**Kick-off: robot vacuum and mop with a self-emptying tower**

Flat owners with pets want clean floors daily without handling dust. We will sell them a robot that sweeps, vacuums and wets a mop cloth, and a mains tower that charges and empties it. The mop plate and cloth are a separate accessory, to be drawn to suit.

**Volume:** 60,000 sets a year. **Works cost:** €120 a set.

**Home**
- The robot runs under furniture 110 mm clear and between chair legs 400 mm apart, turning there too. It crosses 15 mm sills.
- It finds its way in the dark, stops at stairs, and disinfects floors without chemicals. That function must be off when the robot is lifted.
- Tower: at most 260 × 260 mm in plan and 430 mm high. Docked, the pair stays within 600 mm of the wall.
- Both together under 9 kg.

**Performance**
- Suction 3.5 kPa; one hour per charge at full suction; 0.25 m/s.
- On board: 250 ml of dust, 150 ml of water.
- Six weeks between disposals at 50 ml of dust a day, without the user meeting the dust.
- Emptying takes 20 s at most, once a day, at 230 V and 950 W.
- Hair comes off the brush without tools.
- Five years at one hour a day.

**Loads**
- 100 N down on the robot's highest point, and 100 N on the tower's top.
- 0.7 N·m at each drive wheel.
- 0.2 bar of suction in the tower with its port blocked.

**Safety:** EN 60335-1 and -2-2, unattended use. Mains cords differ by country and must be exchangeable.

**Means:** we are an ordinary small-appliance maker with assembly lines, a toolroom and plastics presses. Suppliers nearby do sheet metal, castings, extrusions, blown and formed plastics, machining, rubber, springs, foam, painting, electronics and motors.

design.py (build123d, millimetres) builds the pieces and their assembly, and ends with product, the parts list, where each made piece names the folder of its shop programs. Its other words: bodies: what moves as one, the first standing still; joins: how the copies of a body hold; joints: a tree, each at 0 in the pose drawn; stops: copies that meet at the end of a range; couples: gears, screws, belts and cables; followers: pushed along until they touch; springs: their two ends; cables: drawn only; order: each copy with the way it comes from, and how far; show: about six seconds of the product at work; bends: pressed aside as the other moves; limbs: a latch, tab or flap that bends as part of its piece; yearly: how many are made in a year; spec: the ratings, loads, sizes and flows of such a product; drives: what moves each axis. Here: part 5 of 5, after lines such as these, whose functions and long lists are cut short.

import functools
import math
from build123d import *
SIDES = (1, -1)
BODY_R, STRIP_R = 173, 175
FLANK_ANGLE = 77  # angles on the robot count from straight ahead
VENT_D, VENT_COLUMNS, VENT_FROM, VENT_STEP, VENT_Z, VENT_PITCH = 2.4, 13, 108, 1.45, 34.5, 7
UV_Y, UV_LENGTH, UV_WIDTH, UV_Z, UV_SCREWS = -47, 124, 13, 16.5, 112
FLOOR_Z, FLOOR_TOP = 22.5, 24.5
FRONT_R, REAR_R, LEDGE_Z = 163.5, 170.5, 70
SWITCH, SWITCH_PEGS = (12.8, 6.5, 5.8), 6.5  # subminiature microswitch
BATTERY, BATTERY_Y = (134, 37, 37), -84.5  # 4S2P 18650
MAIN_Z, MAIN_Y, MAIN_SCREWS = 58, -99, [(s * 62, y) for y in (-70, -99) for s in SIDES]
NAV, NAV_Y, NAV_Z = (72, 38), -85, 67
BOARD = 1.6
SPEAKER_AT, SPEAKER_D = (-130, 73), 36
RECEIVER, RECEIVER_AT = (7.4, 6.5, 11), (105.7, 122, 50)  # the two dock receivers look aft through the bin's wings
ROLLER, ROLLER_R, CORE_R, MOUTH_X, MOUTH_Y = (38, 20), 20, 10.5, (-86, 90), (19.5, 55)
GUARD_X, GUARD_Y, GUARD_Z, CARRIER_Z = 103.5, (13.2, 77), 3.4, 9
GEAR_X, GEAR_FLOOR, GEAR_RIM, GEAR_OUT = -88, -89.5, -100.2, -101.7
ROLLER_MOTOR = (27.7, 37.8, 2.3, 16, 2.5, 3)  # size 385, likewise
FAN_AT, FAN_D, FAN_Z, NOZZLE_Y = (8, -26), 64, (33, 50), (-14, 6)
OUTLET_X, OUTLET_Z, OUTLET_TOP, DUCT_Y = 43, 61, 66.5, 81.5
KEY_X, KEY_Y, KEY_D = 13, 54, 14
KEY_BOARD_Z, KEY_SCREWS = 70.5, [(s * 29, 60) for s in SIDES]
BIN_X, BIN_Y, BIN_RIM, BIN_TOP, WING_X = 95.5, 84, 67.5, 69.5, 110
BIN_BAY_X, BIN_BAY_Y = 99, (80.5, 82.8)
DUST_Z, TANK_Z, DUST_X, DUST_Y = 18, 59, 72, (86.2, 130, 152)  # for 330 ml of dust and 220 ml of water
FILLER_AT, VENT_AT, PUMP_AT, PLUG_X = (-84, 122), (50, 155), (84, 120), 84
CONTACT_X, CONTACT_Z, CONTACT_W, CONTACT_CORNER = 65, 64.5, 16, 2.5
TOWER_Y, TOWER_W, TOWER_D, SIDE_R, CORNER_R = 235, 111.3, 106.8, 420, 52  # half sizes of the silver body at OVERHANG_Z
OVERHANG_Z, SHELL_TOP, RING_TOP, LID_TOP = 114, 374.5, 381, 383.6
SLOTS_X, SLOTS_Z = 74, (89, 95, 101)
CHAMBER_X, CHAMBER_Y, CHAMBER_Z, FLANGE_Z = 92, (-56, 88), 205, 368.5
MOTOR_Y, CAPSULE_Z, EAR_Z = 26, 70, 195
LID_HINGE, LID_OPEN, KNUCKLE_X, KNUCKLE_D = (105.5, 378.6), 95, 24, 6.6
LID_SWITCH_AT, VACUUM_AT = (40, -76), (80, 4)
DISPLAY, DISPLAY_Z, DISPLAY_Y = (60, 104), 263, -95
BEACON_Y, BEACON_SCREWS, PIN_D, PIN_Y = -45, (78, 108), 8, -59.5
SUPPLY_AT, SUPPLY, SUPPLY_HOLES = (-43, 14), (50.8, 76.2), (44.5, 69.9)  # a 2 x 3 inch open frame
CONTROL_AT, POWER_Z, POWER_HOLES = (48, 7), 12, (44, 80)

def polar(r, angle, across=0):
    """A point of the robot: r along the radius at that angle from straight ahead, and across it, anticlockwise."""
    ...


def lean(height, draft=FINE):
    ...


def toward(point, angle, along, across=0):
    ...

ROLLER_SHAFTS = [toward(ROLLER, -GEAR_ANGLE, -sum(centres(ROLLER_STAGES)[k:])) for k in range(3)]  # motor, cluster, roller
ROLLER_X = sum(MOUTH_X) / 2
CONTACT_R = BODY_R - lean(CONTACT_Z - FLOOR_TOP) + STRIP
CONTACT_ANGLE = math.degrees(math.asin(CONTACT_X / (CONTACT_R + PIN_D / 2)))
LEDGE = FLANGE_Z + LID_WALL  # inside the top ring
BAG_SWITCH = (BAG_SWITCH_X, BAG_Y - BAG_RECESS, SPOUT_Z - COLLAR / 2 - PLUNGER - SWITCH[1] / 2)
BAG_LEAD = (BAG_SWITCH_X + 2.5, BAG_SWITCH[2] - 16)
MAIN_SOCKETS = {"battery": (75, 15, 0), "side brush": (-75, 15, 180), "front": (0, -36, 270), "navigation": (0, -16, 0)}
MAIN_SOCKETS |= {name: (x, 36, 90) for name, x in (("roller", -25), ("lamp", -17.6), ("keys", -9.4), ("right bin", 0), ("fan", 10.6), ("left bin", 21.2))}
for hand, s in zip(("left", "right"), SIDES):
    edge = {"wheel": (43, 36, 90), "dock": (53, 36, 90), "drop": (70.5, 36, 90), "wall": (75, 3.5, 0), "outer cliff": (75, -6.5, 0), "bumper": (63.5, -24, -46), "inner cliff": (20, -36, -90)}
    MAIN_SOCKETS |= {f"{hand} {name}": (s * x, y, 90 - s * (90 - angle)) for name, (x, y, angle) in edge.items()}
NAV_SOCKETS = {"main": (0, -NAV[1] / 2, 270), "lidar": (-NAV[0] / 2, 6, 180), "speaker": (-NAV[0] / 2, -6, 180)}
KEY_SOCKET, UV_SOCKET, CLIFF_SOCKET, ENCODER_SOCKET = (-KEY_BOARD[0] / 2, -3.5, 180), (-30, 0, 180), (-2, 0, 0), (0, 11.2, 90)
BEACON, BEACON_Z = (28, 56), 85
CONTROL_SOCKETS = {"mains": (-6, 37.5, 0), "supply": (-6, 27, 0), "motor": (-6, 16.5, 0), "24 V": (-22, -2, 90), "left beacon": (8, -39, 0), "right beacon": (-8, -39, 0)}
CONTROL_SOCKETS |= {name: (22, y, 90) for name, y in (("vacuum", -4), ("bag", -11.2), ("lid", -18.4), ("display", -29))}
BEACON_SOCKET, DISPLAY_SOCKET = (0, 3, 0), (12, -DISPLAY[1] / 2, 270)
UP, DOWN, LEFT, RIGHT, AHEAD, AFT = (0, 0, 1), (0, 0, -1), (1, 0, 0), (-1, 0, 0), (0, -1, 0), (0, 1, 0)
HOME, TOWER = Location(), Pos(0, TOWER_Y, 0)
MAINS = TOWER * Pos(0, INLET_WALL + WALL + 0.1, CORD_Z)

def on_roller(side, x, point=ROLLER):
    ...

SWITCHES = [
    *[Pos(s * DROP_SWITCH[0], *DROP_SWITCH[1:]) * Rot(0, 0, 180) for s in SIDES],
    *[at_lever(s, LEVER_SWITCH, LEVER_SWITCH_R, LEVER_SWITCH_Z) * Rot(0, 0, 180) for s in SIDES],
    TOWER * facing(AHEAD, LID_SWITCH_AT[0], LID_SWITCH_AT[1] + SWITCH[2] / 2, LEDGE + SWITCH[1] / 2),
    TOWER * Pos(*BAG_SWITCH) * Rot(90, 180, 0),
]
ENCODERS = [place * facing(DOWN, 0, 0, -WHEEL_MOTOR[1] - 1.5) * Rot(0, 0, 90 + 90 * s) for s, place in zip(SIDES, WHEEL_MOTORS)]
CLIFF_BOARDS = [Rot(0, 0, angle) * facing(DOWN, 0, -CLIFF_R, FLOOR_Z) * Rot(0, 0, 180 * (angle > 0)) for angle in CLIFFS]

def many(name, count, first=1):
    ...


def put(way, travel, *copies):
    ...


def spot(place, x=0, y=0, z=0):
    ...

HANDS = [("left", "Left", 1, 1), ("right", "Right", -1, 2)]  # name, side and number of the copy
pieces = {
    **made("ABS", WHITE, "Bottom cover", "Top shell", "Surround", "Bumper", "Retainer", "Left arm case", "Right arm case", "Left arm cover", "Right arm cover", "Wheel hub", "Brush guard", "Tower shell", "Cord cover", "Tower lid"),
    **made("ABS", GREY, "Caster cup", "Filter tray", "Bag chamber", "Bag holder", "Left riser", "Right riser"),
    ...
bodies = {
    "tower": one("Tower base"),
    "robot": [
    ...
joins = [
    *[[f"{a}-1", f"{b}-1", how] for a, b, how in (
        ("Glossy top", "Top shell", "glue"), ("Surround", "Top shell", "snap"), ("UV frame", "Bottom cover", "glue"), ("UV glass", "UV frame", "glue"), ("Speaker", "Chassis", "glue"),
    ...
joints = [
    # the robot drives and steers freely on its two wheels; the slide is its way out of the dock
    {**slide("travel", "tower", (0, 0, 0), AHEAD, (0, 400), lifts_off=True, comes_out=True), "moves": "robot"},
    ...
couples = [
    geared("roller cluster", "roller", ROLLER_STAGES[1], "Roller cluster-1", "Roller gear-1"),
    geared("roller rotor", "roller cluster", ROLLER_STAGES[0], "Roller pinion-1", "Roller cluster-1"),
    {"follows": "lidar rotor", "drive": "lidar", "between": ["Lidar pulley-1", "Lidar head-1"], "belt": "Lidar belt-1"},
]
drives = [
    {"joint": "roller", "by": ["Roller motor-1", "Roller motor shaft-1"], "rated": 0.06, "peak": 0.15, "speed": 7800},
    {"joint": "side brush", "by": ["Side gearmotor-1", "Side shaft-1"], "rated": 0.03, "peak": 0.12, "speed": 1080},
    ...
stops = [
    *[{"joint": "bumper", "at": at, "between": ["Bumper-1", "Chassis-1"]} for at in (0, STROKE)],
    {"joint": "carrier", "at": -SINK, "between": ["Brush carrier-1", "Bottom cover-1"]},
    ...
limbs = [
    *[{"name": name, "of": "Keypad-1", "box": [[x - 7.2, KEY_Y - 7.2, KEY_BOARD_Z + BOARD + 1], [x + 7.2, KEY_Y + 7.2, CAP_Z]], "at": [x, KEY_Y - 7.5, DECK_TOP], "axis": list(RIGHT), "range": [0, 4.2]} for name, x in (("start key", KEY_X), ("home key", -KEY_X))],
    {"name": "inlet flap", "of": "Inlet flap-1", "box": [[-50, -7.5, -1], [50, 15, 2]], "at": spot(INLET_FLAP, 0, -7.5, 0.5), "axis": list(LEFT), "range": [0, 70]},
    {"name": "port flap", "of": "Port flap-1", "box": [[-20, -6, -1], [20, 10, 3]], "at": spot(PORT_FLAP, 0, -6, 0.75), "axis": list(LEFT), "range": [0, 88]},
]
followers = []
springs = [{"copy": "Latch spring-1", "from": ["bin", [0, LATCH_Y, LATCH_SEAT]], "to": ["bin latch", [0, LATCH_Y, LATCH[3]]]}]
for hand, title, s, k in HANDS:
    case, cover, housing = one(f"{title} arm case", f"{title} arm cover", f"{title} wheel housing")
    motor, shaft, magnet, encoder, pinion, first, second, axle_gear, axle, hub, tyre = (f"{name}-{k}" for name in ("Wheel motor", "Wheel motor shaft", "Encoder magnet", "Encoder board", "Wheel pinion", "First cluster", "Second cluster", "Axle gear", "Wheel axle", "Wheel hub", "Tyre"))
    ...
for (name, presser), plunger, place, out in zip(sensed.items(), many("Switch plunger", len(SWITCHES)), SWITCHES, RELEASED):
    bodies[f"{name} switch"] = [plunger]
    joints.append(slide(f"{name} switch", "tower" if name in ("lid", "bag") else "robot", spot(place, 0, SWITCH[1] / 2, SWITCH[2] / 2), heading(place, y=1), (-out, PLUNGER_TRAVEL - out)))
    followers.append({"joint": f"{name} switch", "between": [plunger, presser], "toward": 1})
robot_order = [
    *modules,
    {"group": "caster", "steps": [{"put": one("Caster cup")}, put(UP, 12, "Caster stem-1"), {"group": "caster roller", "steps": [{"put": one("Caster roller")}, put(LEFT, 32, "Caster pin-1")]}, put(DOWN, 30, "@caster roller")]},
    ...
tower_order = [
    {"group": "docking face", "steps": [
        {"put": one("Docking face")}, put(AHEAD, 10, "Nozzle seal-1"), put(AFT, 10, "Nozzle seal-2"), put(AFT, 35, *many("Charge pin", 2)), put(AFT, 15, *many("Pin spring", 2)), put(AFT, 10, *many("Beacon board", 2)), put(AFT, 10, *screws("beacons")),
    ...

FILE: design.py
# Supply rails
#   230 V, 4.3 A: inlet > control board (fuse T6.3 A) > power supply, and > relay > suction motor; the lid's switch opens the relay
#   24 V, 1.25 A: power supply > control board (fuse 2 A, charging switch) > beacon boards > pins > contacts on the bin > bin plugs > charger on the main board, 1.2 A to 16.8 V
#   14.4 V, 7 A: battery, with protection and thermistor > main board (fuse 7 A, power latch); 5 V, 3 A and 3.3 V, 0.8 A from its converters
#   the start key or the tower's 24 V sets the latch; the controller drops it on a long press, or when the pack is low
# Drivers and inputs, on the main board unless named; each has the lead of its name below
#   wheel motors, limited to 0.7 A: DRV8870 bridges; their encoders on the same six-pole lead: timer inputs
#   roller motor (2 A) and side brush motor (0.4 A): low-side transistors with shunts, stopped when they jam; pump, UV lamp and the cliff sensors' pulsed lamps: low-side transistors
#   fan, 2 A: its own driver, set by PWM, with a speed signal
#   cliff, wall, front, bumper and wheel-drop sensors, dock receivers, keys: controller inputs; a lifted wheel or either key stops all drives
#   lidar with its motor, and speaker: navigation board
#   beacons, display, lid switch, bag switch (no bag: no emptying) and vacuum switch (bag full or duct blocked): control board
#   tilt sensor, a chip on the main board: controller input; a tilt of 5 degrees cuts the UV lamp, as a lifted wheel does
# Places in the plugs, which key them; their sockets are walled all round
#   control board: mains 3, supply 4 and motor 5, with leads in the first and third; left beacon 4, right beacon 5
#   main board: wheel drop 4, cliff 5; left wheel 6, right wheel 7, with one left empty
SIGNAL_WIRE, POWER_WIRE, PACK_WIRE, MAINS_WIRE = 0.8, 1.2, 1.8, 2.2  # diameters
SH_Z, PH_Z, VH_Z = 1.5, 2.4, 4  # a socket's middle over its board
ZH_TOP, PH_TOP = 4.5, 6  # an upright socket's mouth over its board


def lead(d, finishes, body, *corners, to=None, lugs=(), row=LEFT):
    """One core for each finish, side by side along straight runs with rounded corners. A number that is None stays as it was;
    to: the body of the far end, if that moves; lugs: where the cores end, if they part; row: the way that an upright socket's poles lie."""
    points = [Vector(corners[0])]
    for corner in corners[1:]:
        points.append(Vector(*(old if new is None else new for old, new in zip(points[-1], corner))))
    runs = [b - a for a, b in zip(points, points[1:])]
    room = [run.length / (2 - (k in (0, len(runs) - 1))) - 0.1 for k, run in enumerate(runs)]
    side = runs[0].cross(Vector(UP)) if abs(runs[0].Z) < runs[0].length / 2 else Vector(row)
    marks = [(points[0], runs[0].normalized(), side.normalized())]
    for k, (before, after) in enumerate(zip(runs, runs[1:])):
        angle, axis, side = before.get_angle(after), Axis((0, 0, 0), before.cross(after)), marks[-1][2]
        reach = min(lean((3.5 + len(finishes) / 2) * d, angle / 2), *room[k:k + 2])
        arc = Edge.make_tangent_arc(points[k + 1] - before.normalized() * reach, before, points[k + 1] + after.normalized() * reach)
        marks += [(arc @ t, arc % t, side.rotate(axis, angle * t)) for t in ((0, 0.5, 1) if angle > 45 else (0, 1))]
    marks.append((points[-1], runs[-1].normalized(), marks[-1][2]))
    frame, cores = TOWER if body == "tower" else HOME, []
    for k, finish in enumerate(finishes):
        through = [[body, spot(frame, *(at + side * 1.05 * d * (k - (len(finishes) - 1) / 2))), [round(v, 3) for v in way]] for at, way, side in marks]
        if lugs:
            through[-1][1] = lugs[k]
        if to:
            through[-4:] = [[to, *through[-1][1:]]]
        cores.append({"d": d, "finish": finish, "through": through})
    return cores


def colours(*names):
    return [f"{name} plastic" for name in names]


def on_main(name, height=SH_Z, out=0):
    x, y, angle = MAIN_SOCKETS[name]
    return *toward((x, MAIN_Y + y), angle, out), MAIN_Z + BOARD + height


def on_navigation(name):
    x, y, _ = NAV_SOCKETS[name]
    return x, NAV_Y + y, NAV_Z + BOARD + SH_Z


def on_control(name, height=PH_TOP, pole=0):
    x, y, _ = CONTROL_SOCKETS[name]
    return CONTROL_AT[0] + x + 4 * pole, CONTROL_AT[1] + y, POWER_Z + BOARD + height


def up_to(z):
    return None, None, z


def down_on(x, y, z):
    return (x, y, None), up_to(z)


def folded(name, z, height=PH_TOP):
    """From the control board up into the tower's body, with a fold that lets the base be drawn off."""
    x, y, _ = on_control(name)
    return on_control(name, height), up_to(36), (x + 32, y + 26, None), up_to(104), (x + 20, None, None), up_to(44), (x + 8, None, None), up_to(96), (x - 6, None, 108), up_to(z)


def between(a, b):
    return [(p + q) / 2 for p, q in zip(a, b)]


def on_switch(k, side=1, out=1.5, lift=0.25):
    """The common lug of a microswitch and the one beside it."""
    return [spot(SWITCHES[k], side * x, -SWITCH[1] / 2 - out, SWITCH[2] / 2 + lift) for x in (0, 5)]


def from_cliff(k):
    x = CLIFF_SOCKET[0]
    return spot(CLIFF_BOARDS[k], x, 0, -SH_Z), spot(CLIFF_BOARDS[k], x + 5, 0, -SH_Z)


PAIR, SWITCHED, SENSOR = colours("red", "black"), colours("blue", "black"), colours("red", "white", "black")
ROLLER_LUGS = [spot(on_roller(-1, GEAR_X, ROLLER_SHAFTS[0]), s * ROLLER_MOTOR[0] / 3 - 0.25, 0, -ROLLER_MOTOR[1] - 2.5) for s in SIDES]
PLUG_Y, SOCKET_Y, PLUG_Z = BIN_BAY_Y[1] - 4.65, BIN_Y + 4.7, (OUTLET_Z + BIN_RIM) / 2

leads = {
    "battery": lead(PACK_WIRE, SENSOR, "robot", on_main("battery", VH_Z, -8), (104, None, None), up_to(30), (85, None, None), up_to(45), (BATTERY[0] / 2, None, None)),  # its loop lets the pack out below
    "side brush": lead(POWER_WIRE, PAIR, "robot", on_main("side brush", PH_Z), (-87, None, None), up_to(54)),
    "front": lead(SIGNAL_WIRE, SENSOR, "robot", on_main("front"), (None, 7 - FRONT_R, None)),
    "navigation": lead(SIGNAL_WIRE, SENSOR, "robot", on_main("navigation", 4.3), up_to(on_navigation("main")[2]), on_navigation("main")),
    "lidar": lead(SIGNAL_WIRE, SENSOR, "robot", on_navigation("lidar"), (-61, None, None), (None, -58, None), up_to(30), (-48, None, None), up_to(on_navigation("lidar")[2]), (None, -49.5, None), (-22, None, None), (None, -25.2, None)),  # its loop lets the top shell up
    "speaker": lead(SIGNAL_WIRE, PAIR, "robot", on_navigation("speaker"), (-66, None, None), (None, 62, None), (SPEAKER_AT[0], None, None), up_to(FLOOR_TOP + 3.2)),
    "roller": lead(POWER_WIRE, PAIR, "robot", on_main("roller", PH_Z, -3), (None, -52, None), (-34, -42, None), (-45, -8, 60), (None, 0, None), (None, 12, 44), to="carrier", lugs=ROLLER_LUGS),
    "lamp": lead(SIGNAL_WIRE, PAIR, "robot", on_main("lamp"), (None, -56, None), up_to(45), (-40, UV_Y, 36), up_to(UV_Z + BOARD + SH_Z), (UV_SOCKET[0], None, None)),
    "keys": lead(SIGNAL_WIRE, SENSOR, "robot", on_main("keys"), (None, -52, None), (-18, -44, 58.5), (-50, -28, None), up_to(28), (None, -14, None), up_to(70), (None, 38, None), (None, KEY_Y + KEY_SOCKET[1], KEY_BOARD_Z + BOARD + SH_Z), (KEY_SOCKET[0], None, None)),  # likewise
    "fan": lead(POWER_WIRE, SENSOR, "robot", on_main("fan", PH_Z), (None, -56, None), up_to(FAN_Z[1])),
    "right bin": lead(POWER_WIRE, SWITCHED, "robot", on_main("right bin", PH_Z), (None, -55, None), (-12, -47, 63.5), (-60, -25, None), (-72, 0, 68), (None, 50, None), (-PLUG_X, 66, PLUG_Z), (None, PLUG_Y, None)),
    "left bin": lead(POWER_WIRE, SENSOR, "robot", on_main("left bin", PH_Z), (None, -55, None), (41, -36, None), (None, 12, None), (71, 72, PLUG_Z), (PLUG_X - 7.5, PLUG_Y + 1.2, None)),
    "pump": lead(POWER_WIRE, PAIR, "bin", (PLUG_X - 4, SOCKET_Y, PLUG_Z), (None, PUMP_AT[1] - 14.8, None)),
    "left contact": lead(POWER_WIRE, PAIR[:1], "bin", (PLUG_X + 4, SOCKET_Y, PLUG_Z), (None, 93, None), (92.2, 99, None), (None, 138, None), (78, 149.5, None), (CONTACT_X, 152, None), (*polar(CONTACT_R - 3.2, 180 - CONTACT_ANGLE), None)),
    "right contact": lead(POWER_WIRE, PAIR[1:], "bin", (4 - PLUG_X, SOCKET_Y, PLUG_Z), (None, 98, None), (-75.3, 106, None), (None, 132, None), (-CONTACT_X, 140, None), (*polar(CONTACT_R - 3.2, 180 + CONTACT_ANGLE), None)),
    "24 V": lead(POWER_WIRE, PAIR, "tower", on_control("24 V"), up_to(34), *down_on(SUPPLY_AT[0], SUPPLY_AT[1] - 32, POWER_Z + 10), row=AFT),
    "lid": lead(SIGNAL_WIRE, SWITCHED, "tower", *folded("lid", 132), (None, -44, None), (*LID_SWITCH_AT, 175), up_to(LEDGE - 2.5), lugs=on_switch(4, 1, 2.5, 0), row=AFT),
    "bag": lead(SIGNAL_WIRE, SWITCHED, "tower", *folded("bag", 140, ZH_TOP), (None, -40, None), (BAG_LEAD[0], CHAMBER_Y[0] - 7, 180), up_to(BAG_LEAD[1]), (None, BAG_SWITCH[1] + SWITCH[2] / 2, None), up_to(BAG_LEAD[1] + 11), lugs=on_switch(5, -1), row=AFT),
    "vacuum": lead(SIGNAL_WIRE, SWITCHED, "tower", *folded("vacuum", 148, ZH_TOP), (*VACUUM_AT, 170), up_to(CHAMBER_Z - 16), lugs=[spot(TOWER, VACUUM_AT[0] + s * 3, VACUUM_AT[1], CHAMBER_Z - 16) for s in SIDES], row=AFT),
    "display": lead(SIGNAL_WIRE, SENSOR, "tower", *folded("display", 124), (None, -50, None), (DISPLAY_SOCKET[0], DISPLAY_Y + BOARD + SH_Z, 135), up_to(DISPLAY_Z + DISPLAY_SOCKET[1]), row=AFT),
}
for hand, _, s, k in HANDS:
    socket, over = (spot(ENCODERS[k - 1], 0, ENCODER_SOCKET[1] + out, 1 + SH_Z) for out in (0, 9))
    drop, lever = on_switch(k - 1, -s), on_switch(k + 1, -s)
    sensor = spot(Rot(0, 0, s * FLANK_ANGLE), -s * 8.5, 6.4 - FRONT_R, MAIN_Z + BOARD + SH_Z)
    colour = "brown" if s > 0 else "blue"
    leads |= {
        f"{hand} wheel": lead(SIGNAL_WIRE, SENSOR, "robot", on_main(f"{hand} wheel"), (None, -50, None), (s * 66, -44, 66), over, socket, to=f"{hand} arm"),
        f"{hand} drop": lead(SIGNAL_WIRE, SWITCHED, "robot", on_main(f"{hand} drop"), (None, -55, None), (s * 84, -38, 56), *down_on(*between(*drop)), lugs=drop[::s]),
        f"{hand} dock": lead(SIGNAL_WIRE, SENSOR, "robot", on_main(f"{hand} dock"), (None, -57, None), up_to(72), (None, -46, None), (s * 103.5, 0, None), (None, RECEIVER_AT[1] + RECEIVER[1] / 2, None), up_to(RECEIVER_AT[2] + RECEIVER[2])),
        f"{hand} wall": lead(SIGNAL_WIRE, SENSOR, "robot", on_main(f"{hand} wall"), (s * 105, None, None), (s * 147.5, -74.5, None), (s * 151.1, -68, None), sensor),
        f"{hand} bumper": lead(SIGNAL_WIRE, SWITCHED, "robot", on_main(f"{hand} bumper"), on_main(f"{hand} bumper", out=8), up_to(48), *down_on(*between(*lever)), lugs=lever[::-s]),
        f"{hand} inner cliff": lead(SIGNAL_WIRE, SENSOR, "robot", *from_cliff(k - 1), up_to(on_main("front")[2]), on_main(f"{hand} inner cliff", out=18), on_main(f"{hand} inner cliff")),
        f"{hand} outer cliff": lead(SIGNAL_WIRE, SENSOR, "robot", *from_cliff(k + 1), up_to(50), on_main(f"{hand} outer cliff", out=30), on_main(f"{hand} outer cliff")),
        f"{hand} beacon": lead(POWER_WIRE, SENSOR, "tower", on_control(f"{hand} beacon"), up_to(36), (CONTROL_AT[0] + s * 14, -21, 46), (s * CONTACT_X, -21, 54), (None, -28, 68), up_to(BEACON_Z + BEACON_SOCKET[1]), (None, BEACON_Y + BOARD + 6, None)),
        f"mains {colour}": lead(MAINS_WIRE, colours(colour), "tower", spot(MAINS * TOWER.inverse(), s * 7, -24, -2), (None, 30, None), up_to(48 - 3 * s), *down_on(*on_control("mains", 11, s))),
        f"supply {colour}": lead(MAINS_WIRE, colours(colour), "tower", on_control("supply", 11, s), up_to(57 + 2 * s), *down_on(SUPPLY_AT[0] + 8 - 3 * s, SUPPLY_AT[1] + 31, POWER_Z + 10)),
        f"motor {colour}": lead(MAINS_WIRE, colours(colour), "tower", on_control("motor", 11, s), up_to(63 + 2 * s), (None, -10 - 2 * s, None), (-24, None, None), (None, MOTOR_Y - 2 * s, None), (2 * s, None, None), up_to(78)),  # with a loop for the base
    }
cables = [core for cores in leads.values() for core in cores]

flows = [  # sweeping, from the floor to the vents; emptying, from the bin to the tower's slots
    {"of": "air", "in": [ROLLER_X, MOUTH_Y[0] + 2, CARRIER_Z], "out": [*polar(BODY_R - 6, VENT_FROM + 6 * VENT_STEP), VENT_Z + 4 * VENT_PITCH], "open": {"inlet flap": 60}},
    {"of": "air", "in": [0, DUST_Y[1], DUST_Z + 10], "out": spot(TOWER, SLOTS_X / 4, TOWER_D - 6, SLOTS_Z[1]), "open": {"port flap": 85}},
]
loads = [
    {"in": "Bag chamber-1", "bar": 0.2},  # suction with the port blocked
    {"on": "Turret cap-1", "newtons": 100, "way": list(DOWN)},
    {"on": "Tower lid-1", "newtons": 100, "way": list(DOWN)},
    *[{"joint": f"{hand} wheel", "newton_metres": 0.7} for hand, *_ in HANDS],
]

# The mop plate and its cloth are accessories that slide into the rear screws' slots, and are not fitted
# The robot's centre of mass lies 15 ahead of the axle, and 4 with a full tank, so the caster stays down
product = {
    "name": "Robot vacuum and mop with self-emptying tower",
    "yearly": 60000,
    "pieces": pieces,
    "bodies": bodies,
    "joins": joins,
    "joints": joints,
    "couples": couples,
    "drives": drives,
    "stops": stops,
    "followers": followers,
    "limbs": limbs,
    "springs": springs,
    "bends": [["Inlet bellows-1", "Brush carrier-1"], *[[copy, "Tyre-2"] for copy in many("Side bristles", 3)]],
    "cables": cables,
    "order": [*robot_order, {"group": "tower", "steps": tower_order}, put(AFT, 100, "@tower")],
    "show": [
        {"move": {"suction": 3600}, "seconds": 1, "steady": True},
        {"move": {"travel": 300, "left wheel": 477, "right wheel": 477, "side brush": 1080, "roller": 1440, "lidar": 1440, "fan": 3600}, "seconds": 3.5, "steady": True},
        {"move": {"lid": LID_OPEN}, "seconds": 1.5},
    ],
    "spec": {"grams": 7800, "size": [2 * STRIP_R, None, LID_TOP], "volts": 230, "watts": 950, "flows": flows, "loads": loads},
}
